Subject: Steering servo for our large-scale car programme

We build steering assemblies for a large manufacturer of 1/5 scale radio-controlled cars, and some go into robots. We need a high-torque digital hobby servo of our own, 10,000 a year. Our agreement is reopened every year, so output has to hold steady whoever is on the line: nothing in the drive may need setting by a skilled hand. Our service bench must be able to open it with a screwdriver.

At 8.4 V it must give 5.1 N m at stall and 375 degrees a second unloaded, over 180 degrees of travel. The lasting load is 1.7 N m, about 7 kg on our shortest horn, which is 25 mm. It must also run from 6.0 V. A wheel jammed against a kerb for a minute must not burn it, and a command fault must not drive it past the range of its own position sensing. Free play at the output should stay below 1 degree.

It mounts by four 5.2 mm holes on a 67.4 x 20.8 mm rectangle, in ears 5 mm thick. The output axis stands 15.5 mm from the rectangle's centre, along its length. Our horns need a 17-tooth spline, 9.2 mm across and 5.1 mm long, that starts 14.3 mm above the ears' underside, with an M3 thread for the horn screw.

Without its lead, the servo may be 84 mm long and 36 mm wide, and may reach 47 mm below the ears' underside. It should weigh no more than 200 g. Cars shake hard, but this one is used dry, so we ask for no water rating.

The lead needs at least 230 mm outside the case and a three-contact receiver plug at 2.54 mm pitch. The command is a pulse of 500 to 2500 microseconds at 3 to 5 V.

The designer's answer:

**What the horn does to the servo**

1. **The stall sets the strength.** On a 25 mm horn, 5.1 N m is 5.1 / 0.025 = 204 N sideways on the spline, in any direction. The lasting 1.7 N m sets the heat.

2. **The motor and the ratio are chosen together.** I take a brushed motor, wound to order, 24.4 x 32 mm, with 18,400 rpm unloaded and 37 mN m at 9.0 A. At the lasting load's 2.2 A, a 28 mm one of the same speed loses 2.2² x 1.15 ohm = 5.6 W in its winding. With 21 mm of armature instead of 17, I estimate 1.15 x 17 / 21 = 0.93 ohm and 4.5 W. Bridge and lead make it 0.98 ohm, through which 8.4 V would drive 8.6 A, but the board holds it to 7.0 A and 28.8 mN m. At 283 to 1 the speed is 18,400 / 283 = 65 rpm, or 390 degrees a second. The stall torque needs an efficiency of 5.1 / (0.0288 x 283) = 63%. I estimate 73% for the greased train.

**Fitting a long motor beside a tall output**

3. **The motor stands upright at the end away from the output.** Under the output it would share its depth with the position sensor. Ears to deck 7.7, sensor and lugs 8.0, motor and tags 35.6 and floor 2.3 make 53.6 mm, and 47 is allowed. Side by side, the body reaches 46.0 mm below the ears, which leaves 1.0 mm for tolerances.

4. **Four meshes, folded over three axes.** Three meshes would do if the first two gave 9.1 to 1 each. With 13-tooth pinions that means 119-tooth wheels, 36 mm across even at module 0.3, which don't fit inside a 36 mm case. Four meshes of 15:78, 13:57, 12:44 and 13:44 keep every wheel under 28 mm. Gears 1 and 3 share the centre shaft, and gear 2 turns on a pin above the motor.

5. **The output wheel sets the width.** It is 27.24 mm over its tips, and the cover's walls are 1.9 mm. About 0.4 mm a side remains at the wheel's upper edge, in a case 32.2 mm wide.

**Teeth that survive a stall**

6. **Steel where the load is, aluminium where the speed is.** Counted back from 5.1 N m before friction, the wheels carry these loads per millimetre of face:
   - output wheel: 386 N / 5.0 mm = 77 N/mm
   - third wheel: 137 / 2.6 = 53 N/mm
   - second wheel: 36 / 2.0 = 18 N/mm
   - first wheel: 8 / 1.6 = 5 N/mm

   Aluminium throughout would be lighter, but I estimate about 1200 MPa on its flanks in the last two meshes, which would dent it. Those two wheels are therefore 16MnCr5, case-hardened. The first two are hard-anodised 7075.

7. **The first three wheels are each pressed on their pinion's own teeth.** The pinion's end is turned down to a toothed spigot, and the wheel is broached to match. The grip on the tips carries the torque, and the flanks take over if it slips, so it doesn't hang on friction alone.

8. **Output wheel, shaft, spline, stop peg and sensor socket are one piece.** They can't slip out of step. At the spline's root, 7.15 mm across with a 3 mm hole, 5.1 N m gives about 73 MPa in torsion.

**Holding the output upright**

9. **The lower bearing sits inside the output wheel.** Below the wheel it would add height. A 10 x 19 x 5 mm bearing runs on a post of the deck, and a 10 x 15 x 4 mm one sits in the top cover, 10.3 mm higher between centres.
   - Upper: 204 x 16.65 / 10.3 from the horn plus 411 x 2.0 / 10.3 from the teeth, about 410 N against a static rating of 435 N.
   - Lower: 204 x 6.35 / 10.3 plus 411 x 8.3 / 10.3, about 457 N against 840 N.

   The upper margin is thin: 435 / 410 = 1.06, where handbooks ask about 1.5 under shock. A stronger bearing for that seat has to be worked out.

10. **The gear centres come from machining.** Deck and top cover are moulded in PA6-GF30 with stock left on their seats, and each is milled in one clamping, the deck from both faces. The deck's edge enters the cover's register with 0.01 mm a side. The motor's 6.4 mm boss enters a closed 6.42 mm pilot. No mesh is adjusted.

11. **The screws clamp the deck.** The top cover's rim stands 0.1 mm clear of the middle case, so the four long screws press cover, deck and case together.

**Keeping the angle and losing the heat**

12. **The potentiometer stands in line with the output.** Its slit blade is 2.58 mm thick in a 2.5 mm socket and springs shut, so it adds no play. The peg meets two boxed lugs 4 degrees beyond the travel at each end. That is 188 degrees in all, within the sensor's 220. At stall a lug takes 5.1 / 0.0098 = 520 N on about 3.0 x 3.0 mm between the rounded corners, about 58 MPa.

13. **The middle case is aluminium.** A nylon one could be moulded with the bottom cover, but it would insulate the motor. A ribbed 6063 extrusion holds the can in a cradle with 0.05 mm a side and leads its heat to the walls.

14. **The board guards the motor and the upper bearing.** At 73%, the motor's full 8.6 A would give 7.3 N m and load that bearing with about 590 N, so the current is held to 7.0 A. That still makes 5.9 N m and 474 N, above the rated 435 N, so the stall test has to find the one lower limit that gives 5.1 N m, about 6.0 A at 73%. The board limits a stall to 2.5 A after 2 s, switches off after 60 s, and also at 85 C. Its firmware is still to be written.

**Wires that let the board come out**

15. Three 1.4 mm cores leave through a squeezed rubber grommet, with 265 mm outside. The motor's wires meander on the floor and the sensor's wires loop round the bay, so the board folds out without unsoldering.

**Making, at 10,000 a year**

- Covers and deck: injection moulded in two-plate moulds, which asks for draft, even walls and cored bosses.
- Middle case: extruded, sawn, milled, anodised. The section gives most of the shape; the cradle is bored to size, and the board's recess, the lead's notch and a chamfer are cut.
- Output gear: metal injection moulded, hobbed, case-hardened; journal and bearing seat ground.
- Other wheels and pinions: turned and hobbed; the wheels also broached.
- Shaft and pin: headed, hardened, ground to 2.99 mm for 3.0 mm bores.
- Bushes turned, grommet moulded, label and board pad die cut.
- Control board: two-layer FR4, etched, with its parts placed and reflowed.
- Bought: motor, potentiometer, bearings, screws, plug.

**Assembly**

1. Press bushes, gear pin and upper bearing into their seats, wheels on pinions, and the lower bearing into the output gear.
2. Screw the potentiometer, with its wires on, under the deck. Slide gear 1 in sideways and pin it with the centre shaft.
3. Raise the motor, with its pinion on, into the pilot and screw it fast with thread locker.
4. Lower the deck on the middle case. Fit gear 2, the output gear at mid travel on the centred sensor, then gear 3.
5. Grease, and push on the top cover.
6. Solder the wires to motor and board, seat board and grommet, and store the electrical centre while the board's underside is still open.
7. Fit pad and bottom cover, and drive the four case screws from below.
8. Test and apply the label.

For service, the same four screws free both covers.

**Check against the brief**

- 5.1 N m at stall: to be tested; it needs 63% efficiency. It is held for 2 s.
- 375 degrees a second at 8.4 V: 390 by ratio, before drag; to be tested.
- 180 degrees, with stops inside the sensor's range: met by position; the stops' strength in a full-speed impact isn't shown. The rotor brings about 1 J, which takes 2 mm at 520 N, more than a solid lug can give, so a cushioned stop has to be designed, then tested.
- 6.0 V supply: to be tested, with the firmware. Speed falls to 279 degrees a second at best. A stall draws at most 6.0 / 0.98 = 6.1 A, which makes 5.2 N m at 73%, and less with a warm winding.
- 1.7 N m lasting: missed as unbroken work in still air. Moving this load at 8.4 V, it draws 2.2 A, or 18 W, and wants pauses. The 32 mm motor loses about 4.5 W in its winding, where a 28 mm one loses 5.6 W. That isn't enough: a cooler motor or more cooling surface has to be worked out, and proved by a heat run at 1.7 N m; the model has neither.
- One-minute jam: to be tested, with the firmware.
- Play below 1 degree: about 0.7 estimated; to be tested.
- Size: met, 75.6 of 84 mm long, 32.2 of 36 mm wide, 46.0 of 47 mm below the ears.
- Mass: my estimate is 185 g without wires, of which the motor takes 57 g and the steel output gear 22 g. The lead's three cores add about 5 g, which makes about 190 g of the 200 g allowed. It is still to be weighed; if it is over, the middle case must lose metal.
- Holes, ears, axis, spline, thread, plug and lead length: met, with four 5.2 mm holes at 67.4 x 20.8 mm, 5.0 mm ears, the axis 15.5 mm off centre, 17 teeth 9.2 mm across and 5.1 mm long from 22.0 - 7.7 = 14.3 mm up, M3, three contacts at 2.54 mm, and 265 mm of lead for 230.
- Command pulse: to be tested, with the firmware.
- No setting by hand: met for the gears, whose centres are machined; the sensor is centred at assembly. For that to need no skill, a jig that holds mid travel and the firmware that stores it are still to be made.
- Opening with a screwdriver: met, by four cross-recessed screws from below.
- Shaking: to be tested, with the post's deflection, estimated at 0.05 mm at stall.
- Dry use: met. The seams have no gaskets, so fine dust can enter.

design.py (build123d, millimetres) builds the pieces and their assembly, and ends with product, the parts list, where each made piece names the folder of its shop programs. Its other words: bodies: what moves as one, the first standing still; joins: how the copies of a body hold; joints: a tree, each at 0 in the pose drawn; couples: gears, screws, belts and cables; cables: drawn only; order: each copy with the way it comes from, and how far; show: about six seconds of the product at work; stands: false if it is held, hung or bolted down; mounted: what a wall, door or bench holds; part_of: the larger machine; yearly: how many are made in a year; spec: the ratings, loads, sizes and flows of such a product; drives: what moves each axis; tools: tool points with their payload. Part 1 of 2:

FILE: design.py
"""Large digital servo, 180 degrees, 5.1 N m at 8.4 V."""
from collections import namedtuple
from math import acos, cos, degrees, pi, radians, sin, sqrt, tan

from build123d import *


# ---- Case. Y runs along it toward the output; its two ends are arcs of one circle.
LENGTH, WIDTH, HEIGHT = 63.1, 32.2, 59.9
END_R = LENGTH / 2
CORNER_R = 0.4
BOTTOM_H, MIDDLE_H = 4.3, 34.0
SEAM = BOTTOM_H + MIDDLE_H
DRAFT = 0.7
INSIDE_R, ROOT_R = 0.8, 0.5  # upright corners and roots inside the mouldings
SCREW_X, SCREW_Y = 13.2, 25.2  # four case screws from below
SCREW_D, SCREW_L, SCREW_CLEAR_D = 2.3, 46, 2.8
SCREW_PILOT_D, SCREW_PILOT_L = 1.9, 9.5
SEAM_GAP = 0.1  # the top cover's rim stands clear of the middle case, so that the screws clamp the deck

# ---- Gear train: 20 degree involutes, four meshes, 283 to 1
PRESSURE_ANGLE, BACKLASH, ROOT_ROUND = 20, 0.03, 0.5
Gear = namedtuple("Gear", "module teeth shift angle", defaults=[PRESSURE_ANGLE])
MOTOR_PINION, WHEEL_1 = Gear(0.3, 15, 0.3), Gear(0.3, 78, -0.15)
PINION_1, WHEEL_2 = Gear(0.4, 13, 0.3), Gear(0.4, 57, -0.3)
PINION_2, WHEEL_3 = Gear(0.5, 12, 0.3), Gear(0.5, 44, -0.3)
PINION_3, WHEEL_4 = Gear(0.6, 13, 0.3), Gear(0.6, 44, -0.3)
SPLINE = Gear(0.5, 17, -0.1, 30)  # the 17-tooth seat of the horn


def centres(a, b):
    return a.module * (a.teeth + b.teeth) / 2


OUTPUT_Y = 15.5
CENTRE_Y = OUTPUT_Y - centres(PINION_3, WHEEL_4)  # shaft of gears 1 and 3
MOTOR_Y = CENTRE_Y - centres(PINION_1, WHEEL_2)  # motor, and the pin of gear 2 above it

# Each wheel is pressed on a spigot turned from its pinion's own teeth: diameter, and the bore before broaching
Spigot = namedtuple("Spigot", "d bore")
SPIGOT_1, SPIGOT_2, SPIGOT_3 = Spigot(5.6, 4.8), Spigot(6.4, 5.5), Spigot(8.5, 7.2)
PRESS, FLANK_PLAY = 0.02, 0.02  # the grip on the tips carries twice the stall torque, yet leaves the pinion's bore free on its shaft
LEAD_IN, EDGE_BREAK = 0.3, 0.15

# ---- Gear bay; heights from the top of the middle case
DECK_T, END_PLAY = 2.0, 0.1
BORE_D, SHAFT_D = 3.0, 2.99  # running fit of gears and bushes: H7 bores on ground shafts
BUSH_SEAT_D, BUSH_D, BUSH_L, BUSH_FLANGE_D, BUSH_FLANGE_T = 5.5, 5.54, 2.0, 7.0, 0.5  # knurled where it is pressed into nylon
WHEEL_1_T, PINION_1_T = 1.6, 3.0
WHEEL_2_T, HAT_WEB_T, HAT_D, HAT_BORE_D, PINION_2_T = 2.0, 2.6, 13.0, 10.2, 3.0
WHEEL_3_T, PINION_3_T = 2.6, 6.0
GEAR_1_Z = DECK_T + BUSH_FLANGE_T + END_PLAY
GEAR_3_Z = GEAR_1_Z + WHEEL_1_T + PINION_1_T + END_PLAY
GEAR_TOP = GEAR_3_Z + PINION_3_T + WHEEL_3_T
WHEEL_2_Z = GEAR_1_Z + WHEEL_1_T + (PINION_1_T - WHEEL_2_T) / 2
PINION_2_Z = GEAR_TOP - PINION_2_T - HAT_WEB_T
HAT_H = GEAR_TOP - PINION_2_T - WHEEL_2_Z
UPPER_BUSH_Z = GEAR_TOP + END_PLAY
UPPER_SEAT_Z = UPPER_BUSH_Z + BUSH_FLANGE_T
SHAFT_ROOM_Z = UPPER_SEAT_Z + BUSH_L + 0.4
CENTRE_SHAFT_L, GEAR_PIN_Z, GEAR_PIN_L = 18.6, 6.0, 12.6
PIN_SEAT_D, PIN_FOOT_D, PIN_FOOT_L = 3.1, 3.13, 3.8  # the gear pin's foot is knurled
PIN_BOSS_TOP = PINION_2_Z - 2 * END_PLAY

# ---- Output; heights from the top of the middle case
Bearing = namedtuple("Bearing", "bore outside width")
UPPER_BEARING, LOWER_BEARING = Bearing(10, 15, 4), Bearing(10, 19, 5)  # 6700ZZ and 6800ZZ
UPPER_BEARING_Z, LOWER_BEARING_Z = 16.2, 5.4
UPPER_SEAT_D, LOWER_SEAT_D = UPPER_BEARING.outside - 0.02, LOWER_BEARING.outside - 0.01  # the outer rings are pressed in
JOURNAL_D, POST_JOURNAL_D = UPPER_BEARING.bore - 0.01, LOWER_BEARING.bore - 0.01  # the inner rings slide on
UPPER_LIP_Z, LOWER_LIP_Z = UPPER_BEARING_Z + UPPER_BEARING.width, LOWER_BEARING_Z + LOWER_BEARING.width
WHEEL_4_Z, WHEEL_4_T, SKIRT_D, HUB_D = 7.4, 5.0, 21.4, 10.8
WHEEL_4_TOP, HUB_TOP = WHEEL_4_Z + WHEEL_4_T, UPPER_BEARING_Z - END_PLAY
RELIEF_D, RELIEF_H = 16.6, 0.4  # clears the lower bearing's inner ring
WEB_Z = LOWER_LIP_Z + RELIEF_H
COLLAR_TOP, SPLINE_TOP, SPLINE_D, SPLINE_CREST = 22.0, 27.1, 9.2, 0.2
HORN_THREAD_D, HORN_THREAD_L, HORN_DRILL_D, HORN_DRILL_L, HORN_CSK_D = 3.0, 7.0, 2.5, 9.5, 3.8  # M3 for the horn screw
KEY_W, KEY_L, KEY_DEPTH, KEY_R = 2.5, 4.6, 5.0, 0.6  # socket for the sensor's blade
STOP_W, STOP_IN, STOP_OUT, STOP_TOP = 3.0, 7.7, 11.6, 15.9  # the stop peg on the wheel
TRAVEL, OVERRUN = 90, 4  # commanded each way, and on to the hard stop

# ---- Top cover; heights from its rim
EAR_Z, EAR_T, EAR_SPAN = 7.7, 5.0, 75.6
EAR_TOP = EAR_Z + EAR_T
EAR_CORNER_R, EAR_SLOT_R, EAR_EDGE_R = 1.5, 1.0, 0.3
MOUNT_X, MOUNT_Y, MOUNT_D, MOUNT_SLOT = 10.4, 33.7, 5.2, 3.8
ROOF, ROOF_EDGE_R, ROOF_CORNER_R, FOOT_R = 19.2, 0.9, 1.2, 0.5
NOSE_RUN = 3.0  # the output end leans in by this much between ear and roof
SLOPE_Y, SLOPE, SLOPE_R = -17.1, 18.5, 1.1  # the roof falls toward the motor end
RISER_L, RISER_H = 0.7, 0.6  # a small step starts that fall
STEP_D, STEP_H, STEP_DRAFT, STEP_BLEND_R = 21.6, 1.3, 10, 0.45
TONGUE_W, TONGUE_Y, TONGUE_CORNER_R = 11.4, -5.3, 1.4
BOSS_D, BOSS_TOP, SHAFT_HOLE_D = 18.1, HEIGHT - SEAM, 10.4
PAD_TOP, PAD_BACK_Y, PAD_FRONT_Y, PAD_BACK_W, PAD_FRONT_W = 20.4, -7.1, -22.1, 24.2, 20.2
PAD_DRAFT, PAD_CORNER_R, PAD_RIM, LABEL_RECESS = 9, 1.0, 0.6, 0.25
BLEND_R = 0.35
LABEL_T, LABEL_BACK_Y, LABEL_FRONT_Y, LABEL_BACK_W, LABEL_FRONT_W = 0.2, -8.3, -20.0, 20.8, 15.0
COVER_WALL, ROOF_T, NOSE_WALL = 1.9, 2.0, 1.75
REBATE_WALL, REBATE_R = 1.3, 2.2  # the register that the deck enters
SCREW_BOSS_R, BUSH_BOSS_D, BEARING_BOSS_D = 2.3, 8.4, 18.4
LIP_RELIEF_D, LIP_RELIEF_H, BOSS_DRAFT = 13.2, 0.2, 3
LUG_X, LUG_L, LUG_Z, LUG_CLEAR = 8.0, 11.0, 12.9, 0.6  # the two hard stops, boxed in between roof and wall
LUG_FACE_T, LUG_RIB, LUG_CORE_W, LUG_CORE_L, TIE_W = 2.6, 3.0, 2.6, 6.4, 5.0
EAR_POCKET_W, EAR_POCKET_L, EAR_POCKET_H, EAR_POCKET_Y, EAR_RIB = 5.4, 3.6, 2.8, 34.0, 1.6  # coring under the ears

# ---- Middle case
RIB_COUNT, RIB_PITCH, RIB_W, RIB_SET_BACK, GROOVE_DEPTH = 8, 2.5, 0.9, 0.2, 1.0
CASE_WALL, CASE_END_WALL, CASE_BOSS_R, PORT_SLIT = 1.4, 2.4, 2.8, 1.6
RAIL_WALL, RAIL_W, RAIL_YS = 2.1, 4.0, (3.5, OUTPUT_Y)  # upright rails in the bay carry the deck and the board
CRADLE_D, CRADLE_WALL, CRADLE_HORN, CRADLE_WEB = 24.5, 1.4, 4.0, 4.0  # open toward the end wall
LEDGE_W, LEDGE_L, LEDGE_Y, LEDGE_DEPTH, LEDGE_R = WIDTH - 2 * CASE_WALL, 23.2, 10.3, 2.1, 2.0  # recess that seats the board
NOTCH_W, NOTCH_H = 7.0, 6.0  # lead exit

# ---- Bottom cover
BOTTOM_DRAFT, BOTTOM_EDGE_R = 3, 1.4
HEAD_RECESS_R, HEAD_RECESS_H = 2.9, 2.0
FLOOR_T, TRAY_WALL, TRAY_BOSS_R = 2.3, 2.9, 4.7
LIP_T, LIP_H, LIP_PLAY, LIP_ARC_W = 1.1, 0.8, 0.15, 12

# ---- Gear deck
DECK_PLAY = 0.01  # a side: its milled edge is a push fit in the top cover's milled register
DECK_RIB_T, DECK_BEAM_END_Y, DECK_RIB_END_Y, BUSH_SEAT_DEPTH = 1.5, 22.0, 28.6, 2.2
MOTOR_PILOT_D, MOTOR_PILOT_L = 6.42, 1.8  # takes the motor's boss all round, and so sets the first mesh
HOOD_D, HOOD_ROOM_D, HOOD_ROOM_H, HOOD_ROOF_T, HOOD_MOUTH = 9.4, 6.0, 5.0, 2.0, 1.5
PIN_BOSS_D = 5.8  # lies within the pilot, through which the mould's core reaches it
POST_D, POST_FLAT, POST_BORE_D = 12.0, 4.8, 4.6
PLINTH_TOP, PLINTH_PLAY, GUSSET_COUNT, GUSSET_T, GUSSET_R = 5.0, 0.3, 5, 2.0, 11.8
POST_TOP = LOWER_LIP_Z - END_PLAY
POT_RING_T, POT_SCREW_X, POT_BOSS_D, POT_PILOT_D = 1.5, 8.8, 4.8, 1.8
POT_PLAY, POT_PINCH = 0.1, 0.15  # the bosses end short, so that the screws' heads bear on the potentiometer
MOTOR_SCREW_CLEAR_D, MOTOR_SCREW_SEAT_D, MOTOR_SCREW_GRIP = 2.9, 5.6, 1.4

# ---- Motor
MOTOR_D, MOTOR_L, MOTOR_BOSS_D, MOTOR_BOSS_H = 24.4, 32.0, 6.4, 1.6
MOTOR_SHAFT_D, MOTOR_SHAFT_L = 2.0, 4.6
MOTOR_HOLE_X, MOTOR_SCREW_D, MOTOR_SCREW_L, MOTOR_THREAD_L = 8.5, 2.5, 4, 3.5
MOTOR_TAG_X, MOTOR_TAG_W, MOTOR_TAG_H = 8.5, 2.0, 3.6
ARMATURE_D, ARMATURE_L, ARMATURE_TOP, COMMUTATOR_D = 15.4, 21.0, -4.5, 5.0
MOTOR_PINION_T, MOTOR_KNURL_D = 2.5, 2.04

# ---- Potentiometer
POT_D, POT_H, POT_SHAFT_D, POT_TAB_W, POT_TAB_L = 13.0, 5.5, 4.0, 7.6, 8.5
BLADE_T, BLADE_L, BLADE_IN, BLADE_SLIT = KEY_W + 0.08, 5.0, 3.0, 0.6  # the slit blade is sprung shut by its socket
POT_LUG_PITCH, POT_LUG_Y, POT_LUG_H = 2.5, -7.6, 2.5
POT_SCREW_D, POT_SCREW_L, POT_HEAD_D = 2.3, 6, 7.0

# ---- Board, pad, grommet and lead
BOARD_T, BOARD_PLAY, BOARD_TAB_W, BOARD_END_Y = 1.2, 0.15, 19.0, 26.4
BOARD_TOP = BOTTOM_H + LEDGE_DEPTH
BOARD_Z = BOARD_TOP - BOARD_T
LEAD_HOLES = [(x, 15.6) for x in (-2.6, 0, 2.6)]  # ground, supply, signal
MOTOR_HOLES = [(x, 6.2) for x in (-6.4, 6.4)]
SENSOR_HOLES = [(8.2, y) for y in (24.8, 22.9, 21.0)]  # ground, wiper, 3.3 V
POWER_HOLE_D, SENSOR_HOLE_D = 1.2, 0.7
BOARD_PAD_W, BOARD_PAD_L, BOARD_PAD_T = 7, 6, 3.5  # soft silicone, squeezed to 2.9 between floor and board
BOARD_PAD_R, FENCE_T, FENCE_H, FENCE_PLAY = 1.5, 1.1, 1.2, 0.15
GROMMET_FLANGE, GROMMET_FLANGE_T, GROMMET_NOSE_L, GROMMET_SQUEEZE = 2.0, 1.3, 2.0, 0.8  # squeezed 10 to 12%, which grips the lead
CORE_D, MOTOR_WIRE_D, SENSOR_WIRE_D = 1.4, 1.1, 0.8
LEAD_Z, LEAD_L = BOTTOM_H + NOTCH_H / 2, 265
PLUG_W, PLUG_L, PLUG_T, PLUG_PITCH = 7.9, 14.0, 2.6, 2.54  # JR receiver plug

ON_FLOOR = (Align.CENTER, Align.CENTER, Align.MIN)
HANGING = (Align.CENTER, Align.CENTER, Align.MAX)
AHEAD = (Align.CENTER, Align.MIN)
SCREWS = [(sx * SCREW_X, sy * SCREW_Y) for sy in (-1, 1) for sx in (-1, 1)]


# ======== Shared shapes


def slope(angle):
    return tan(radians(angle))


def drafted(plan, start, end, angle=DRAFT):
    """The plan at height start, carried to height end with its walls leaning in (a negative angle: out)."""
    with BuildPart() as prism:
        extrude(Plane.XY.offset(start) * plan, amount=end - start, dir=(0, 0, 1))
        walls = [f for f in prism.faces() if abs(f.normal_at().Z) < 0.5]
        draft(walls, Plane((0, 0, start), z_dir=(0, 0, end - start)), angle)
    return prism.part


def disc(d, x=0.0, y=0.0):
    with BuildSketch() as sketch:
        with Locations((x, y)):
            Circle(d / 2)
    return sketch.sketch


def section(points):
    """Half section of a turned piece, from (diameter, height) points."""
    with BuildSketch(Plane.XZ) as sketch:
        Polygon(*[(d / 2, z) for d, z in points], align=None)
    return sketch.sketch


def case_outline(inset=0.0, end_inset=None, corner=CORNER_R):
    with BuildSketch() as outline:
        Circle(END_R - (end_inset or inset))
        Rectangle(WIDTH - 2 * inset, 2 * LENGTH, mode=Mode.INTERSECT)
        if corner:
            fillet(outline.vertices(), corner)
    return outline.sketch


def corner_blocks(radius):
    """The four corners of the case, each rounded about its screw."""
    side = 20
    with BuildSketch() as blocks:
        with GridLocations(2 * (SCREW_X - radius) + side, 2 * (SCREW_Y - radius) + side, 2, 2):
            RectangleRounded(side, side, radius)
    return blocks.sketch


def sharp_corners(sketch):
    """The vertices at which the outline of a sketch in work breaks."""
    corners = []
    for wire in sketch.wires():
        edges = wire.order_edges()
        corners += [b @ 0 for a, b in zip(edges, edges[1:] + edges[:1]) if (a % 1).dot(b % 0) < 0.999]
    return [v for v in sketch.vertices() if any((Vector(v) - corner).length < 1e-4 for corner in corners)]


def rounded_off(body, end, radius):
    """A prism with the edges of its top (end = -1) or bottom (end = 0) rounded."""
    with BuildPart() as prism:
        add(body)
        fillet(prism.faces().sort_by(Axis.Z)[end].edges(), radius)
    return prism.part


def notched_outline(inset, boss_r, corner, end_inset=None):
    """The inside of the case, with its corners given to the screws."""
    with BuildSketch() as outline:
        add(case_outline(inset, end_inset, 0))
        add(corner_blocks(boss_r), mode=Mode.SUBTRACT)
        fillet(sharp_corners(outline), corner)
    return outline.sketch


# ======== Gears


def tip_d(gear):
    return round(gear.module * (gear.teeth + 2 + 2 * gear.shift), 2)


def root_d(gear):
    return gear.module * (gear.teeth - 2.5 + 2 * gear.shift)


def flank(gear, low_d, high_d, thinning, count=3):
    """(radius, degrees from the tooth's middle) up one flank; below the base circle it is radial."""
    alpha = radians(gear.angle)
    pitch_r = gear.module * gear.teeth / 2
    base_r = pitch_r * cos(alpha)
    thickness = gear.module * (pi / 2 + 2 * gear.shift * tan(alpha)) - thinning

    def half_angle(r):
        roll = acos(min(base_r / r, 1))
        return degrees(thickness / (2 * pitch_r) + tan(alpha) - alpha - tan(roll) + roll)

    start = max(low_d / 2, base_r)
    radii = [low_d / 2] * (start > low_d / 2) + [start + (high_d / 2 - start) * k / (count - 1) for k in range(count)]
    return [(r, half_angle(r)) for r in radii]


def polar(r, angle):
    return r * cos(radians(angle)), r * sin(radians(angle))


def toothed(gear, thinning, root, foot, tip, crest=0.0):
    """Teeth round Z, one of them on +X. The flanks run from the diameter foot to tip, less a rounded crest, and the gaps are rounded down to root."""
    side, pitch = flank(gear, foot, tip - 2 * crest, thinning), 360 / gear.teeth
    edges = []
    for k in range(gear.teeth):
        rising, falling = ([Vector(polar(r, k * pitch + way * a)) for r, a in side] for way in (-1, 1))
        for points in (rising, falling):
            edges += [Edge.make_line(*points[:2])] * (len(points) == 4) + [Edge.make_three_point_arc(*points[-3:])]
        edges.append(Edge.make_three_point_arc(rising[-1], polar(tip / 2, k * pitch), falling[-1]))
        edges.append(Edge.make_three_point_arc(falling[0], polar(root / 2, (k + 0.5) * pitch), polar(foot / 2, (k + 1) * pitch - side[0][1])))
    return Face(Wire(edges))


def socket(pinion, spigot):
    """The broached bore that takes a pinion's spigot."""
    return toothed(pinion, BACKLASH - 2 * FLANK_PLAY, spigot.bore, spigot.bore, spigot.d - PRESS)


def cut_teeth(gear, height):
    """The room that the hob leaves standing."""
    outline = toothed(gear, BACKLASH, root_d(gear), root_d(gear) + ROOT_ROUND * gear.module, tip_d(gear) + 0.1)
    with BuildPart() as teeth:
        extrude(Plane.XY.offset(-1) * outline, amount=height + 2, dir=(0, 0, 1))
    return teeth.part


def bore_profile(d, height, mouth=None):
    """A through bore from the top down, broken at both ends; mouth: a wider lead-in at the top."""
    mouth = mouth or d + 2 * EDGE_BREAK
    return [(mouth, height), (d, height - (mouth - d) / 2), (d, EDGE_BREAK), (d + 2 * EDGE_BREAK, 0)]


def socket_profile(spigot, height):
    return bore_profile(spigot.bore, height, spigot.d + 0.2)


def rim_profile(d, height):
    return [(d - 2 * EDGE_BREAK, 0), (d, EDGE_BREAK), (d, height - EDGE_BREAK), (d - 2 * EDGE_BREAK, height)]


def pinion_profile(gear, spigot, spigot_l, face):
    d, top = tip_d(gear), spigot_l + face
    return [(spigot.d - 2 * LEAD_IN, 0), (spigot.d, LEAD_IN), (spigot.d, spigot_l), (d, spigot_l), (d, top - EDGE_BREAK), (d - 2 * EDGE_BREAK, top)]


# Turned blanks: the outside from the bottom up, then the bore from the top down
Blank = namedtuple("Blank", "outside inside")
MOTOR_PINION_BLANK = Blank(rim_profile(tip_d(MOTOR_PINION), MOTOR_PINION_T), bore_profile(MOTOR_SHAFT_D, MOTOR_PINION_T))
PINION_1_BLANK = Blank(pinion_profile(PINION_1, SPIGOT_1, WHEEL_1_T, PINION_1_T), bore_profile(BORE_D, WHEEL_1_T + PINION_1_T))
PINION_2_BLANK = Blank(pinion_profile(PINION_2, SPIGOT_2, HAT_WEB_T, PINION_2_T), bore_profile(BORE_D, HAT_WEB_T + PINION_2_T))
PINION_3_BLANK = Blank(pinion_profile(PINION_3, SPIGOT_3, WHEEL_3_T, PINION_3_T), bore_profile(BORE_D, WHEEL_3_T + PINION_3_T))
WHEEL_1_BLANK = Blank(rim_profile(tip_d(WHEEL_1), WHEEL_1_T), socket_profile(SPIGOT_1, WHEEL_1_T))
WHEEL_3_BLANK = Blank(rim_profile(tip_d(WHEEL_3), WHEEL_3_T), socket_profile(SPIGOT_3, WHEEL_3_T))
WHEEL_2_BLANK = Blank(
    rim_profile(tip_d(WHEEL_2), WHEEL_2_T) + [(HAT_D, WHEEL_2_T), (HAT_D, HAT_H - LEAD_IN), (HAT_D - 2 * LEAD_IN, HAT_H)],
    socket_profile(SPIGOT_2, HAT_H)[:2] + [(SPIGOT_2.bore, HAT_H - HAT_WEB_T), (HAT_BORE_D, HAT_H - HAT_WEB_T), (HAT_BORE_D, LEAD_IN), (HAT_BORE_D + 2 * LEAD_IN, 0)])
BUSH_H = BUSH_L + BUSH_FLANGE_T
BUSH_BLANK = Blank([(BUSH_D - 2 * LEAD_IN, 0), (BUSH_D, LEAD_IN), (BUSH_D, BUSH_L), (BUSH_FLANGE_D, BUSH_L), (BUSH_FLANGE_D, BUSH_H)], bore_profile(BORE_D, BUSH_H))


def pin_blank(d, length):
    return Blank([(d - 2 * LEAD_IN, 0), (d, LEAD_IN), (d, length - LEAD_IN), (d - 2 * LEAD_IN, length)], [(0, length), (0, 0)])


GEAR_PIN_BLANK = Blank(
    [(PIN_FOOT_D - 2 * LEAD_IN, 0), (PIN_FOOT_D, LEAD_IN), (PIN_FOOT_D, PIN_FOOT_L), (SHAFT_D, PIN_FOOT_L), (SHAFT_D, GEAR_PIN_L - LEAD_IN), (SHAFT_D - 2 * LEAD_IN, GEAR_PIN_L)],
    [(0, GEAR_PIN_L), (0, 0)])


def turned(blank):
    with BuildPart() as piece:
        revolve(section(blank.outside + blank.inside), Axis.Z)
    return piece.part


def hobbed(blank, gear, pinion=None, spigot=None):
    """A turned blank with its teeth, and with the broached bore if it is a wheel."""
    height = blank.outside[-1][1]
    with BuildPart() as piece:
        add(turned(blank))
        add(cut_teeth(gear, height), mode=Mode.INTERSECT)
        if pinion:
            extrude(socket(pinion, spigot), amount=height, dir=(0, 0, 1), mode=Mode.SUBTRACT)
    return piece.part


def make_motor_pinion():
    return hobbed(MOTOR_PINION_BLANK, MOTOR_PINION)


def make_pinion_1():
    return hobbed(PINION_1_BLANK, PINION_1)


def make_pinion_2():
    return hobbed(PINION_2_BLANK, PINION_2)


def make_pinion_3():
    return hobbed(PINION_3_BLANK, PINION_3)


def make_wheel_1():
    return hobbed(WHEEL_1_BLANK, WHEEL_1, PINION_1, SPIGOT_1)


def make_wheel_2():
    """Hat-shaped, so that its rim comes down round the deck's hood."""
    return hobbed(WHEEL_2_BLANK, WHEEL_2, PINION_2, SPIGOT_2)


def make_wheel_3():
    return hobbed(WHEEL_3_BLANK, WHEEL_3, PINION_3, SPIGOT_3)


def output_blank(stock=0.0):
    """Wheel, stop peg, journal, spline and sensor socket in one, without the wheel's teeth. stock: what is left for grinding and drilling."""
    rim_d, journal_d, seat_d, top = tip_d(WHEEL_4) + 2 * stock, JOURNAL_D + 2 * stock, LOWER_SEAT_D - 2 * stock, SPLINE_TOP + stock
    lean = 2 * slope(DRAFT) * bool(stock)
    outside = [(SKIRT_D, LOWER_BEARING_Z), (SKIRT_D + 0.2, WHEEL_4_Z), (rim_d, WHEEL_4_Z), (rim_d + lean * WHEEL_4_T, WHEEL_4_TOP), (HUB_D + 0.1, WHEEL_4_TOP), (HUB_D, HUB_TOP),
               (journal_d + lean * (COLLAR_TOP - HUB_TOP), HUB_TOP), (journal_d, COLLAR_TOP - LEAD_IN - stock), (JOURNAL_D - 2 * LEAD_IN, COLLAR_TOP)]
    recess = [(0, COLLAR_TOP), (0, WEB_Z), (RELIEF_D - 2 * RELIEF_H, WEB_Z), (RELIEF_D, LOWER_LIP_Z), (seat_d - lean * LOWER_BEARING.width, LOWER_LIP_Z),
              (seat_d, LOWER_BEARING_Z + LEAD_IN + stock), (LOWER_SEAT_D + 2 * LEAD_IN, LOWER_BEARING_Z)]
    with BuildSketch() as peg:
        with Locations(((STOP_IN + STOP_OUT) / 2, 0)):
            RectangleRounded(STOP_OUT - STOP_IN, STOP_W, 0.3)
    with BuildSketch() as key:
        RectangleRounded(KEY_L, KEY_W, KEY_R)
    with BuildPart() as blank:
        add(turned(Blank(outside, recess)))
        extrude(Plane.XY.offset(COLLAR_TOP) * toothed(SPLINE, 0, root_d(SPLINE), root_d(SPLINE) + ROOT_ROUND * SPLINE.module, SPLINE_D, SPLINE_CREST), amount=top - COLLAR_TOP, dir=(0, 0, 1))
        add(drafted(peg.sketch, WHEEL_4_TOP, STOP_TOP))
        fillet(blank.edges(Select.LAST).group_by(Axis.Z)[0], ROOT_R)
        extrude(Plane.XY.offset(WEB_Z) * key.sketch, amount=KEY_DEPTH, dir=(0, 0, 1), mode=Mode.SUBTRACT)
        mouth, *_, floor = blank.edges(Select.LAST).group_by(Axis.Z)
        chamfer(mouth, LEAD_IN)
        fillet(floor, ROOT_R)
        if stock:
            add(drafted(disc(HORN_DRILL_D - 2 * stock), top, top - HORN_DRILL_L + 1), mode=Mode.SUBTRACT)
    return blank.part


def make_output_gear():
    """The last wheel and the shaft in one piece, so that spline, stop peg and sensor socket can't be out of step."""
    with BuildPart() as gear:
        add(output_blank())
        add(cut_teeth(WHEEL_4, SPLINE_TOP), mode=Mode.INTERSECT)
        with Locations((0, 0, SPLINE_TOP)):
            CounterSinkHole(HORN_THREAD_D / 2, HORN_CSK_D / 2, HORN_THREAD_L, 90)
            Hole(HORN_DRILL_D / 2, HORN_DRILL_L)
    return gear.part


def make_centre_shaft():
    return turned(pin_blank(SHAFT_D, CENTRE_SHAFT_L))


def make_gear_pin():
    return turned(GEAR_PIN_BLANK)


def make_bush():
    return turned(BUSH_BLANK)


# ======== Top cover


def cover_sides():
    """All that lies between the top cover's two drafted flanks."""
    with BuildPart() as sides:
        with BuildSketch(Plane.XZ):
            Trapezoid(WIDTH, 30, 90 - DRAFT, align=(Align.CENTER, Align.MIN))
        extrude(amount=EAR_SPAN, both=True)
    return sides.part


def roof_profile(drop=0.0):
    """Side view of all that lies under the roof, its step and its slope; drop lowers it to the ceiling, which has no step."""
    level, run = ROOF - drop, 20
    brow = [(SLOPE_Y, level)] + ([] if drop else [(SLOPE_Y - RISER_L, level - RISER_H)])
    foot_y, foot_z = brow[-1]
    with BuildSketch(Plane.YZ) as profile:
        Polygon((EAR_SPAN, -1), (EAR_SPAN, level), *brow, (foot_y - run, foot_z - run * slope(SLOPE)), (foot_y - run, -1), align=None)
        fillet([v for v in profile.vertices() if abs(v.X - SLOPE_Y) < 2], SLOPE_R)
    return profile.sketch


def pad_outline(inset=0.0):
    with BuildSketch() as outline:
        Polygon((PAD_BACK_W / 2, PAD_BACK_Y), (-PAD_BACK_W / 2, PAD_BACK_Y), (-PAD_FRONT_W / 2, PAD_FRONT_Y), (PAD_FRONT_W / 2, PAD_FRONT_Y), align=None)
        if inset:
            offset(amount=-inset, kind=Kind.INTERSECTION)
        fillet(outline.vertices(), max(PAD_CORNER_R - inset, 0.6))
    return outline.sketch


END_LEANS = {1: NOSE_RUN / (ROOF - EAR_TOP), -1: slope(2 * DRAFT)}  # output end, motor end


def gear_housing():
    """The raised housing between the ears: upright at the motor end, a cone at the output end."""
    base, top = EAR_TOP - 1, ROOF + 1
    with BuildPart() as housing:
        for end, lean in END_LEANS.items():
            with BuildSketch(Plane.XZ):
                Polygon((0, base), *[(end * (END_R - (z - EAR_TOP) * lean), z) for z in (base, top)], (0, top), align=None)
            revolve(axis=Axis.Z, revolution_arc=180)
        add(cover_sides(), mode=Mode.INTERSECT)
        extrude(roof_profile(), amount=WIDTH, both=True, mode=Mode.INTERSECT)
        upright = [e for e in housing.edges() if e.bounding_box().min.Z < EAR_TOP < e.bounding_box().max.Z]
        fillet([e for e in upright if abs(e.center().Y) > OUTPUT_Y], ROOF_CORNER_R)
        roof_edges = [e for f in housing.faces() if f.normal_at().Z > 0.6 for e in f.edges()]
        fillet([e for e in roof_edges if roof_edges.count(e) == 1], ROOF_EDGE_R)
    return housing.part


def foot_blend(end):
    """The cove between the housing's end and the ear; it sinks a little into both."""
    r, z, reach = END_R - 0.03, EAR_TOP - 0.03, 0.55
    with BuildPart() as cove:
        with BuildSketch(Plane.XZ) as profile:
            Polygon(*[(end * (r + out), z + up) for out, up in ((0, 0), (-reach * END_LEANS[end], reach), (-1, 0), (-1, -reach), (reach, -reach), (reach, 0))], align=None)
            fillet(profile.vertices().sort_by_distance((end * r, z))[0], FOOT_R)
        revolve(axis=Axis.Z, revolution_arc=180)
        Box(WIDTH - 2 * ROOF_CORNER_R, 2 * EAR_SPAN, 2 * ROOF, mode=Mode.INTERSECT)
    return cove.part


def ear_plate():
    """Both ears, each with two holes that open to its tip."""
    with BuildSketch() as plan:
        RectangleRounded(WIDTH - 2 * EAR_Z * slope(DRAFT), EAR_SPAN, EAR_CORNER_R)
        with GridLocations(2 * MOUNT_X, 2 * MOUNT_Y, 2, 2):
            Circle(MOUNT_D / 2, mode=Mode.SUBTRACT)
        with GridLocations(2 * MOUNT_X, EAR_SPAN, 2, 2):
            Rectangle(MOUNT_SLOT, EAR_SPAN - 2 * MOUNT_Y, mode=Mode.SUBTRACT)
        fillet(sharp_corners(plan), EAR_SLOT_R)
    return rounded_off(drafted(plan.sketch, EAR_Z, EAR_TOP), -1, EAR_EDGE_R)


def keyhole_plan():
    """The step over the output bearing, with its tongue over the centre shaft."""
    with BuildSketch() as plan:
        add(disc(STEP_D, y=OUTPUT_Y))
        with Locations((0, TONGUE_Y)):
            Rectangle(TONGUE_W, OUTPUT_Y - TONGUE_Y, align=(Align.CENTER, Align.MIN))
        fillet([v for v in plan.vertices() if v.Y < 0], TONGUE_CORNER_R)
        fillet(sharp_corners(plan), 0.6)
    return plan.sketch


def cover_skin():
    """The top cover's outer shape, solid."""
    step_top = ROOF + STEP_H
    with BuildPart() as skin:
        # Skirt: its ends narrow downward, its flanks upward
        with Locations((0, 0, SEAM_GAP)):
            Cone(END_R - EAR_Z * slope(DRAFT), END_R, EAR_Z - SEAM_GAP, align=ON_FLOOR)
        add(cover_sides(), mode=Mode.INTERSECT)
        fillet([e for e in skin.edges() if e.bounding_box().size.Z > 1], CORNER_R)
        add(ear_plate())
        add(gear_housing())
        add(rounded_off(drafted(pad_outline(), PAD_TOP, EAR_TOP + 2, -PAD_DRAFT), -1, BLEND_R))
        fillet(skin.edges(Select.NEW), BLEND_R)
        add(drafted(keyhole_plan(), ROOF, step_top, STEP_DRAFT))
        step_edges = skin.edges(Select.LAST).filter_by(Plane.XY).filter_by_position(Axis.Y, TONGUE_Y - 0.1, OUTPUT_Y + STEP_D / 2 + 0.1)
        fillet([e for e in step_edges if abs(e.center().X) < STEP_D / 2 + 0.1], STEP_BLEND_R)
        add(drafted(disc(BOSS_D, y=OUTPUT_Y), step_top, BOSS_TOP, BOSS_DRAFT))
        fillet(skin.edges(Select.LAST).filter_by(GeomType.CIRCLE), BLEND_R)
        for end in END_LEANS:
            add(foot_blend(end))
        extrude(Plane.XY.offset(PAD_TOP) * pad_outline(PAD_RIM), amount=-LABEL_RECESS, dir=(0, 0, 1), mode=Mode.SUBTRACT)
    return skin.part


def cover_room(stock):
    """The gear bay inside the top cover, with its seats, less its bosses and stops"""
    ceiling, lean = ROOF - ROOF_T, END_LEANS[1]
    seat_d, bearing_top, mouth_d = UPPER_SEAT_D - 2 * stock, UPPER_LIP_Z - stock, UPPER_SEAT_D + 2 * LEAD_IN
    seat = [(mouth_d, UPPER_BEARING_Z), (seat_d, UPPER_BEARING_Z + (mouth_d - seat_d) / 2), (seat_d, bearing_top), (LIP_RELIEF_D, bearing_top),
            (LIP_RELIEF_D, UPPER_LIP_Z + LIP_RELIEF_H), (SHAFT_HOLE_D, UPPER_LIP_Z + LIP_RELIEF_H), (SHAFT_HOLE_D, BOSS_TOP)]
    with BuildSketch() as pad_pocket:
        add(pad_outline(ROOF_T))
        with Locations((0, MOTOR_Y - BUSH_BOSS_D / 2)):
            SlotOverall(2 * BUSH_BOSS_D, BUSH_BOSS_D, rotation=90, mode=Mode.SUBTRACT)
    with BuildSketch() as bush_bosses:
        add(disc(BUSH_BOSS_D, y=CENTRE_Y))
        with Locations((0, MOTOR_Y - BUSH_BOSS_D / 2)):
            SlotOverall(2 * BUSH_BOSS_D, BUSH_BOSS_D, rotation=90)
    with BuildSketch() as bearing_boss:  # tied to both walls, across the roots of the stops
        with Locations((0, OUTPUT_Y)):
            Circle(BEARING_BOSS_D / 2)
            Rectangle(WIDTH - COVER_WALL, TIE_W)
    with BuildSketch() as lugs:
        with Locations(Location((0, OUTPUT_Y, 0), -OVERRUN)):
            with Locations((LUG_X, -STOP_W / 2)):
                Rectangle(WIDTH / 2 - LUG_X, LUG_L, align=(Align.MIN, Align.MAX))
        add(disc(tip_d(WHEEL_3) + 2 * LUG_CLEAR, y=CENTRE_Y), mode=Mode.SUBTRACT)
        fillet(lugs.vertices(), 0.3)
        mirror(about=Plane.YZ)
    with BuildSketch() as lug_cores:
        with GridLocations(2 * (LUG_X + LUG_RIB) + LUG_CORE_W, 0, 2, 1):
            with Locations((0, OUTPUT_Y - STOP_W / 2 - LUG_X * slope(OVERRUN) - LUG_FACE_T - LUG_CORE_L / 2)):
                SlotOverall(LUG_CORE_L, LUG_CORE_W, rotation=90)
    with BuildPart() as room:
        add(rounded_off(drafted(notched_outline(COVER_WALL, SCREW_BOSS_R, INSIDE_R), 0, ceiling), -1, ROOT_R))
        extrude(roof_profile(ROOF_T), amount=WIDTH, both=True, mode=Mode.INTERSECT)
        with BuildSketch(Plane.XZ):
            Polygon((END_R - NOSE_WALL, EAR_TOP), (END_R, EAR_TOP), (END_R, ROOF), (END_R - NOSE_WALL - (ROOF - EAR_TOP) * lean, ROOF), align=None)
        revolve(axis=Axis.Z, revolution_arc=180, mode=Mode.SUBTRACT)
        # Register of the deck; its floor and the four screw bosses bear on the deck
        extrude(case_outline(REBATE_WALL + stock, corner=REBATE_R - stock), amount=DECK_T)
        add(drafted(case_outline(REBATE_WALL - LEAD_IN, corner=REBATE_R + LEAD_IN), SEAM_GAP, SEAM_GAP + LEAD_IN + stock, 45))
        for face in bush_bosses.faces():
            add(drafted(face, UPPER_SEAT_Z, ROOF, -BOSS_DRAFT), mode=Mode.SUBTRACT)
        add(drafted(pad_pocket.sketch, EAR_TOP, PAD_TOP - LABEL_RECESS - ROOF_T, DRAFT))
        add(drafted(bearing_boss.sketch, UPPER_BEARING_Z, ROOF, -BOSS_DRAFT), mode=Mode.SUBTRACT)
        for face in lugs.faces():
            add(drafted(face, LUG_Z, ROOF, -DRAFT), mode=Mode.SUBTRACT)
        for face in lug_cores.faces():
            add(rounded_off(drafted(face, LUG_Z - 1, ceiling), -1, ROOT_R))
        # Bearing seat; the lip bears on the outer ring only
        with Locations((0, OUTPUT_Y, 0)):
            add(turned(Blank(seat, [(0, BOSS_TOP), (0, UPPER_BEARING_Z)])))
        # Bush seats and screw pilots
        with Locations((0, CENTRE_Y, UPPER_SEAT_Z), (0, MOTOR_Y, UPPER_SEAT_Z)):
            add(blind_hole(BUSH_SEAT_D, SHAFT_ROOM_Z - UPPER_SEAT_Z, stock=stock))
        with Locations([(x, y, DECK_T) for x, y in SCREWS]):
            add(blind_hole(SCREW_PILOT_D, SCREW_PILOT_L, DRAFT))
    return room.part


def blind_hole(d, depth, taper=0.0, stock=0.0):
    """A cored hole that rises from its mouth, with a lead-in; stock is left on its wall."""
    cored = d - 2 * stock
    return turned(Blank([(d + 2 * LEAD_IN, 0), (cored, LEAD_IN + stock), (cored - 2 * depth * slope(taper), depth)], [(0, depth), (0, 0)]))


def make_top_cover(stock=0.0):
    """stock: what the moulding leaves in the register and in the seats of bearing and bushes."""
    with BuildSketch() as pockets:
        with GridLocations(EAR_POCKET_W + EAR_RIB, 2 * EAR_POCKET_Y, 2, 2):
            RectangleRounded(EAR_POCKET_W, EAR_POCKET_L, INSIDE_R)
    with BuildPart() as cover:
        add(cover_skin())
        add(cover_room(stock), mode=Mode.SUBTRACT)
        for face in pockets.faces():
            add(rounded_off(drafted(face, EAR_Z, EAR_Z + EAR_POCKET_H, BOSS_DRAFT), -1, ROOT_R), mode=Mode.SUBTRACT)
    return cover.part


def make_label():
    with BuildPart() as label:
        with BuildSketch() as plan:
            Polygon((LABEL_BACK_W / 2, LABEL_BACK_Y), (-LABEL_BACK_W / 2, LABEL_BACK_Y), (-LABEL_FRONT_W / 2, LABEL_FRONT_Y), (LABEL_FRONT_W / 2, LABEL_FRONT_Y), align=None)
            fillet(plan.vertices(), BLEND_R)
        extrude(amount=LABEL_T)
    return label.part


# ======== Middle case


def case_section(cradle_d=CRADLE_D):
    """The extrusion: cooling ribs, the motor's cradle, the board's bay with its rails, and four open screw ports."""
    field = (RIB_COUNT + 1) * RIB_PITCH - RIB_W
    with BuildSketch() as grooves:
        Rectangle(field, 2 * LENGTH)
        Circle(END_R - GROOVE_DEPTH, mode=Mode.SUBTRACT)
    with BuildSketch() as cradle:
        with Locations((0, MOTOR_Y)):
            Circle(CRADLE_D / 2 + CRADLE_WALL)
            Rectangle(WIDTH, 2 * CRADLE_WEB)
        with Locations((0, MOTOR_Y - CRADLE_HORN)):
            Rectangle(WIDTH, LENGTH, align=(Align.CENTER, Align.MAX), mode=Mode.SUBTRACT)
        add(disc(cradle_d, y=MOTOR_Y), mode=Mode.SUBTRACT)
    with BuildSketch() as bay:
        add(notched_outline(CASE_WALL, CASE_BOSS_R, INSIDE_R, CASE_END_WALL))
        add(cradle.sketch, mode=Mode.SUBTRACT)
        with Locations([(side * WIDTH / 2, y) for side in (-1, 1) for y in RAIL_YS]):
            Rectangle(2 * RAIL_WALL, RAIL_W, mode=Mode.SUBTRACT)
        fillet(sharp_corners(bay), 0.3)
    with BuildSketch() as profile:
        add(case_outline())
        add(grooves.sketch, mode=Mode.SUBTRACT)
        for k in range(RIB_COUNT):
            x = (k - (RIB_COUNT - 1) / 2) * RIB_PITCH
            with Locations((x, 0)):
                SlotOverall(2 * sqrt((END_R - RIB_SET_BACK) ** 2 - x**2), RIB_W, rotation=90)
        add(bay.sketch, mode=Mode.SUBTRACT)
        for x, y in SCREWS:
            inward = Vector(-x, (OUTPUT_Y if y > 0 else MOTOR_Y) - y)
            with Locations(Plane((x, y), x_dir=inward, z_dir=(0, 0, 1)).location):
                Circle(SCREW_CLEAR_D / 2, mode=Mode.SUBTRACT)
                Rectangle(5, PORT_SLIT, align=(Align.MIN, Align.CENTER), mode=Mode.SUBTRACT)
    return profile.sketch


def make_middle_case():
    with BuildPart() as case:
        extrude(case_section(), amount=MIDDLE_H)
        with BuildSketch():
            with Locations((0, LEDGE_Y)):
                RectangleRounded(LEDGE_W, LEDGE_L, LEDGE_R)
        extrude(amount=LEDGE_DEPTH, mode=Mode.SUBTRACT)
        with Locations((0, END_R - CASE_END_WALL / 2, 0)):
            Box(NOTCH_W, 2 * CASE_END_WALL, NOTCH_H, align=ON_FLOOR, mode=Mode.SUBTRACT)
        with Locations((0, MOTOR_Y, MIDDLE_H)):
            Cone(CRADLE_D / 2, CRADLE_D / 2 + LEAD_IN, LEAD_IN, align=HANGING, mode=Mode.SUBTRACT)
    return case.part


# ======== Bottom cover


def make_bottom_cover():
    with BuildSketch() as arc_lip:
        Circle(END_R - CASE_END_WALL - LIP_PLAY)
        Circle(END_R - CASE_END_WALL - LIP_PLAY - LIP_T, mode=Mode.SUBTRACT)
        Rectangle(LIP_ARC_W, LENGTH, align=(Align.CENTER, Align.MAX), mode=Mode.INTERSECT)
    with BuildPart() as cover:
        add(drafted(case_outline(corner=2 * CORNER_R), BOTTOM_H, 0, BOTTOM_DRAFT))
        for block in corner_blocks(HEAD_RECESS_R).faces():
            add(rounded_off(drafted(block, HEAD_RECESS_H, -1, -BOTTOM_DRAFT), -1, BLEND_R), mode=Mode.SUBTRACT)
        fillet(cover.faces().sort_by(Axis.Z)[0].edges().filter_by(lambda e: e.length > 15), BOTTOM_EDGE_R)
        add(rounded_off(drafted(notched_outline(TRAY_WALL, TRAY_BOSS_R, INSIDE_R), BOTTOM_H, FLOOR_T, BOTTOM_DRAFT), 0, ROOT_R), mode=Mode.SUBTRACT)
        # Two straight lips enter the board's recess, and an arc lies inside the far end wall
        with BuildSketch(Plane.XY.offset(BOTTOM_H)):
            with Locations((0, LEDGE_Y)):
                RectangleRounded(LEDGE_W - 2 * LIP_PLAY, LEDGE_L - 2 * LEDGE_R, 0.4)
                Rectangle(WIDTH - 2 * TRAY_WALL, LEDGE_L, mode=Mode.SUBTRACT)
        extrude(amount=LIP_H)
        extrude(Plane.XY.offset(FLOOR_T) * arc_lip.sketch, amount=BOTTOM_H + LIP_H - FLOOR_T, dir=(0, 0, 1))
        # A fence keeps the board's pad in place
        with Locations((0, LEDGE_Y, 0)):
            add(drafted(board_pad_plan(FENCE_PLAY + FENCE_T), FLOOR_T, FLOOR_T + FENCE_H, BOTTOM_DRAFT))
            add(drafted(board_pad_plan(FENCE_PLAY), FLOOR_T, FLOOR_T + FENCE_H, -BOTTOM_DRAFT), mode=Mode.SUBTRACT)
        with Locations([(x, y, BOTTOM_H) for x, y in SCREWS]):
            Hole(SCREW_CLEAR_D / 2)
    return cover.part


# ======== Gear deck


def deck_outline(stock=0.0):
    """It fills the top cover's register, and its corners are cut back round the case screws."""
    return notched_outline(REBATE_WALL + DECK_PLAY - stock, SCREW_CLEAR_D / 2, ROOT_R)


def hood_plan():
    """The hood is cut back on the side where wheel 1 reaches in."""
    with BuildSketch() as plan:
        add(disc(HOOD_D, y=MOTOR_Y))
        with Locations((0, MOTOR_Y + HOOD_MOUTH)):
            Rectangle(HOOD_D, HOOD_D, align=(Align.CENTER, Align.MIN), mode=Mode.SUBTRACT)
        fillet(plan.vertices(), LEAD_IN)
    return plan.sketch


def hood_core(stock=0.0):
    """The motor's pilot, and above it the room of the pinion."""
    pilot_d = MOTOR_PILOT_D - 2 * stock
    outside = [(MOTOR_PILOT_D + 2 * LEAD_IN, 0), (pilot_d, LEAD_IN + stock), (pilot_d, MOTOR_PILOT_L), (HOOD_ROOM_D, MOTOR_PILOT_L), (HOOD_ROOM_D - 0.1, HOOD_ROOM_H)]
    return Pos(0, MOTOR_Y) * turned(Blank(outside, [(0, HOOD_ROOM_H), (0, 0)]))


def bearing_post(stock):
    """Shoulder and journal of the lower bearing, on a walled and gusseted plinth. One flat runs up both, past which wheel 1 slides in."""
    shoulder, journal_d = LOWER_BEARING_Z + stock, POST_JOURNAL_D + 2 * stock
    with BuildSketch() as plinth:
        add(notched_outline(COVER_WALL + PLINTH_PLAY, SCREW_BOSS_R + PLINTH_PLAY, ROOT_R))
        with Locations((0, OUTPUT_Y - POST_FLAT - 1)):
            Rectangle(WIDTH, LENGTH, align=AHEAD, mode=Mode.INTERSECT)
    with BuildSketch() as pockets:
        with Locations((0, OUTPUT_Y)):
            Circle(GUSSET_R)
            Circle(POST_D / 2, mode=Mode.SUBTRACT)
            with PolarLocations(0, GUSSET_COUNT, 0, 180, endpoint=True):
                Rectangle(WIDTH, GUSSET_T, align=(Align.MIN, Align.CENTER), mode=Mode.SUBTRACT)
            with Locations((0, -POST_FLAT + GUSSET_T - 0.4)):
                Rectangle(WIDTH, WIDTH, align=(Align.CENTER, Align.MAX), mode=Mode.SUBTRACT)
        fillet(pockets.vertices(), INSIDE_R)
    with BuildSketch() as flat:
        with Locations((0, OUTPUT_Y - POST_FLAT)):
            Rectangle(2 * WIDTH, POST_D, align=(Align.CENTER, Align.MAX))
    with BuildPart() as post:
        add(drafted(plinth.sketch, DECK_T, PLINTH_TOP))
        for face in pockets.faces():
            add(drafted(face, PLINTH_TOP, DECK_T), mode=Mode.SUBTRACT)
        with Locations((0, OUTPUT_Y, 0)):
            add(turned(Blank([(POST_D - 0.2, PLINTH_TOP), (POST_D - 0.2, shoulder), (journal_d, shoulder), (journal_d, POST_TOP - LEAD_IN - stock), (POST_JOURNAL_D - 2 * LEAD_IN, POST_TOP)],
                             [(0, POST_TOP), (0, PLINTH_TOP)])))
        add(drafted(flat.sketch, DECK_T, POST_TOP + 1, -DRAFT), mode=Mode.SUBTRACT)
    return post.part


def deck_ribs():
    """Plan of the frame under the post: a ring round the potentiometer, tied to two side beams that enter the middle case.

    The cross beam lies under the centre shaft, which stands on it until the deck is on the case.
    """
    span = WIDTH - 2 * (RAIL_WALL + LIP_PLAY)
    with BuildSketch() as plan:
        with Locations((0, CENTRE_Y)):
            Rectangle(span, DECK_BEAM_END_Y - CENTRE_Y, align=AHEAD)
            Rectangle(span - 2 * DECK_RIB_T, LENGTH, align=AHEAD, mode=Mode.SUBTRACT)
        with Locations((0, OUTPUT_Y)):
            Circle(POT_D / 2 + POT_RING_T)
            Rectangle(span, DECK_RIB_T)
            Rectangle(DECK_RIB_T, DECK_RIB_END_Y - OUTPUT_Y, align=AHEAD)
            with GridLocations(2 * POT_SCREW_X, 0, 2, 1):
                Circle(POT_BOSS_D / 2)
        with Locations((0, CENTRE_Y)):
            Rectangle(span, DECK_RIB_T, align=AHEAD)
            Rectangle(POT_TAB_W + 2 * POT_RING_T, OUTPUT_Y - CENTRE_Y, align=AHEAD)
            with Locations((0, DECK_RIB_T)):
                Rectangle(POT_TAB_W + 2 * POT_PLAY, OUTPUT_Y - CENTRE_Y, align=AHEAD, mode=Mode.SUBTRACT)
        add(Pos(0, OUTPUT_Y) * pot_plan(POT_PLAY), mode=Mode.SUBTRACT)
    return plan.sketch


def make_gear_deck(stock=0.0):
    """stock: what the moulding leaves on the edge and the post, and in the seats of motor, bush and pin."""
    hood_top, boss_end = HOOD_ROOM_H + HOOD_ROOF_T, POT_PINCH - POT_H
    with BuildPart() as deck:
        extrude(deck_outline(stock), amount=DECK_T)
        # Hood over the motor pinion, carrying the pin of gear 2
        add(drafted(hood_plan(), DECK_T, hood_top))
        add(drafted(disc(PIN_BOSS_D, y=MOTOR_Y), HOOD_ROOM_H, PIN_BOSS_TOP))
        add(hood_core(stock), mode=Mode.SUBTRACT)
        with Locations(Location((0, MOTOR_Y, PIN_BOSS_TOP), (180, 0, 0))):
            add(blind_hole(PIN_SEAT_D, PIN_BOSS_TOP - GEAR_PIN_Z, stock=stock), mode=Mode.SUBTRACT)
        with Locations((-MOTOR_HOLE_X, MOTOR_Y, DECK_T), (MOTOR_HOLE_X, MOTOR_Y, DECK_T)):
            CounterBoreHole(MOTOR_SCREW_CLEAR_D / 2, MOTOR_SCREW_SEAT_D / 2, DECK_T - MOTOR_SCREW_GRIP)
        add(drafted(deck_ribs(), 0, boss_end))
        # Only the mouth of the bush's seat is moulded, so that no weld line crosses the press fit
        with Locations(Location((0, CENTRE_Y, DECK_T), (180, 0, 0))):
            add(blind_hole(BUSH_SEAT_D, 2 * LEAD_IN if stock else BUSH_SEAT_DEPTH, stock=stock), mode=Mode.SUBTRACT)
        # Post of the lower bearing, and the holes of the potentiometer
        add(bearing_post(stock))
        add(drafted(disc(POST_BORE_D, y=OUTPUT_Y), 0, POST_TOP), mode=Mode.SUBTRACT)
        with Locations((-POT_SCREW_X, OUTPUT_Y, boss_end), (POT_SCREW_X, OUTPUT_Y, boss_end)):
            add(blind_hole(POT_PILOT_D, POT_SCREW_L + 0.6), mode=Mode.SUBTRACT)
    return deck.part

# ======== Board, pad and grommet


def board_outline():
    with BuildSketch() as outline:
        with Locations((0, LEDGE_Y)):
            RectangleRounded(LEDGE_W - 2 * BOARD_PLAY, LEDGE_L - 2 * BOARD_PLAY, LEDGE_R)
            Rectangle(BOARD_TAB_W, BOARD_END_Y - LEDGE_Y, align=(Align.CENTER, Align.MIN))
        fillet(sharp_corners(outline), 1.0)
    return outline.sketch


def make_control_board():
    with BuildPart() as board:
        extrude(board_outline(), amount=BOARD_T)
        with Locations(LEAD_HOLES + MOTOR_HOLES):
            Hole(POWER_HOLE_D / 2)
        with Locations(SENSOR_HOLES):
            Hole(SENSOR_HOLE_D / 2)
    return board.part


def board_pad_plan(more=0.0):
    with BuildSketch() as plan:
        RectangleRounded(BOARD_PAD_W + 2 * more, BOARD_PAD_L + 2 * more, BOARD_PAD_R + more)
    return plan.sketch


def make_board_pad():
    with BuildPart() as pad:
        extrude(board_pad_plan(), amount=BOARD_PAD_T)
    return pad.part


GROMMET_IN = -CASE_END_WALL - 0.4 - GROMMET_FLANGE_T


def lead_passage(length):
    with BuildPart() as passage:
        with BuildSketch(Plane.XZ):
            with Locations((0, NOTCH_H / 2)):
                SlotOverall(3 * CORE_D, CORE_D)
        extrude(amount=length, both=True)
    return passage.part


def make_grommet():
    """Its origin lies on the bottom cover's rim, in the outer face of the end wall."""
    with BuildPart() as grommet:
        for start, end, more in ((GROMMET_IN, GROMMET_IN + GROMMET_FLANGE_T, GROMMET_FLANGE), (GROMMET_IN, 0, GROMMET_SQUEEZE), (0, GROMMET_NOSE_L, GROMMET_FLANGE)):
            with BuildSketch(Plane.XZ.offset(-start)):
                RectangleRounded(NOTCH_W + more, NOTCH_H + more, 0.5, align=(Align.CENTER, Align.MIN))
            extrude(amount=start - end)
        chamfer(grommet.faces().sort_by(Axis.Y)[-1].edges(), 0.4)
        add(lead_passage(10), mode=Mode.SUBTRACT)
    return grommet.part


# ======== Bought parts


def make_motor():
    """Can, magnets and end cap; the origin is the middle of the mounting face."""
    with BuildPart() as motor:
        Cylinder(MOTOR_D / 2, MOTOR_L, align=HANGING)
        fillet(motor.edges().filter_by(GeomType.CIRCLE), 0.6)
        Cylinder(MOTOR_BOSS_D / 2, MOTOR_BOSS_H, align=ON_FLOOR)
        with Locations((0, 0, -MOTOR_L)):
            Cylinder(MOTOR_BOSS_D / 2, MOTOR_BOSS_H, align=HANGING)
            with GridLocations(2 * MOTOR_TAG_X, 0, 2, 1):
                Box(0.4, MOTOR_TAG_W, MOTOR_TAG_H, align=HANGING)
        with GridLocations(2 * MOTOR_HOLE_X, 0, 2, 1):
            Cylinder(MOTOR_SCREW_D / 2, MOTOR_THREAD_L, align=HANGING, mode=Mode.SUBTRACT)
        with Locations(polar(6.5, -60)):
            Cylinder(1.1, 1, align=HANGING, mode=Mode.SUBTRACT)
        with Locations((0, 0, MOTOR_BOSS_H)):
            Cylinder(MOTOR_SHAFT_D / 2 + 0.02, MOTOR_L + MOTOR_BOSS_H + 0.5, align=HANGING, mode=Mode.SUBTRACT)
        with Locations((0, 0, ARMATURE_TOP + 0.5)):
            Cylinder(ARMATURE_D / 2 + 0.3, MOTOR_L + ARMATURE_TOP - 1, align=HANGING, mode=Mode.SUBTRACT)
    return motor.part


def make_motor_rotor():
    """Shaft, wound iron core and commutator."""
    with BuildPart() as rotor:
        with Locations((0, 0, MOTOR_SHAFT_L)):
            Cylinder(MOTOR_SHAFT_D / 2, MOTOR_SHAFT_L + MOTOR_L + 0.4, align=HANGING)
            Cylinder(MOTOR_KNURL_D / 2, MOTOR_PINION_T, align=HANGING)
        chamfer(rotor.edges().sort_by(Axis.Z)[-1], 0.2)
        with Locations((0, 0, ARMATURE_TOP)):
            Cylinder(ARMATURE_D / 2, ARMATURE_L, align=HANGING)
            Cylinder(COMMUTATOR_D / 2, MOTOR_L + ARMATURE_TOP - 2, align=HANGING)
    return rotor.part


def pot_plan(play=0.0):
    with BuildSketch() as plan:
        Circle(POT_D / 2 + play)
        Rectangle(POT_TAB_W + 2 * play, POT_TAB_L + play, align=(Align.CENTER, Align.MAX))
    return plan.sketch


def make_potentiometer():
    with BuildPart() as pot:
        extrude(pot_plan(), amount=-POT_H)
        with Locations((0, POT_LUG_Y, -POT_H)):
            with GridLocations(POT_LUG_PITCH, 0, 3, 1):
                Box(1.2, 0.3, POT_LUG_H, align=HANGING)
        Cylinder(POT_SHAFT_D / 2 + 0.02, POT_H - 1, align=HANGING, mode=Mode.SUBTRACT)
    return pot.part


def make_pot_shaft():
    """Its slit blade springs into the socket of the output gear, and so has no play."""
    top = WEB_Z + BLADE_IN
    with BuildPart() as shaft:
        with Locations((0, 0, top)):
            Cylinder(POT_SHAFT_D / 2, top + POT_H - 1.05, align=HANGING)
            with GridLocations(0, BLADE_T + POT_SHAFT_D, 1, 2):
                Box(POT_SHAFT_D, POT_SHAFT_D, BLADE_L, align=HANGING, mode=Mode.SUBTRACT)
        chamfer(shaft.faces().sort_by(Axis.Z)[-1].edges(), LEAD_IN)
        with Locations((0, 0, top)):
            Box(2 * POT_SHAFT_D, BLADE_SLIT, BLADE_L, align=HANGING, mode=Mode.SUBTRACT)
    return shaft.part


def make_bearing_ring(bearing, outer):
    """The outer ring comes with balls and shields."""
    race = bearing.bore + 0.3 * (bearing.outside - bearing.bore)
    land = bearing.outside - 0.3 * (bearing.outside - bearing.bore)
    w = bearing.width
    if outer:
        return turned(Blank(rim_profile(bearing.outside, w), [(land, w), (land, w - 0.2), (race + 0.04, w - 0.2), (race + 0.04, 0.2), (land, 0.2), (land, 0)]))
    return turned(Blank([(race, 0), (race, w)], bore_profile(bearing.bore, w)))


def make_screw(d, length, head_d, head_h, point=0.3, flange_d=None):
    """Pan head with a cross recess; the origin is under the head."""
    with BuildPart() as screw:
        Cylinder(head_d / 2, head_h, align=ON_FLOOR)
        fillet(screw.edges().sort_by(Axis.Z)[-1], head_h / 2)
        if flange_d:
            Cylinder(flange_d / 2, 0.6, align=ON_FLOOR)
        add(turned(Blank([(max(d - 2 * point, 0.5), -length), (d, point - length), (d, 0)], [(0, 0), (0, -length)])))
        with Locations((0, 0, head_h)):
            for turn in (0, 90):
                Box(head_d / 2, 0.6, head_h / 2, rotation=(0, 0, turn), align=HANGING, mode=Mode.SUBTRACT)
    return screw.part


def make_plug():
    """Three sockets, and two bevels that key it; the lead enters at the origin and the mouth is toward -Y."""
    with BuildPart() as plug:
        Box(PLUG_W, PLUG_L, PLUG_T, align=(Align.CENTER, Align.MAX, Align.MIN))
        chamfer(plug.edges().filter_by(Axis.Y).group_by(Axis.Z)[-1], 0.6)
        with Locations((0, -PLUG_L, PLUG_T / 2)):
            with GridLocations(PLUG_PITCH, 0, 3, 1):
                Box(1, 12, 1, mode=Mode.SUBTRACT)
        with Locations((0, -PLUG_L / 2, PLUG_T)):
            with GridLocations(PLUG_PITCH, 0, 3, 1):
                Box(1.4, 3, 0.8, mode=Mode.SUBTRACT)
    return plug.part
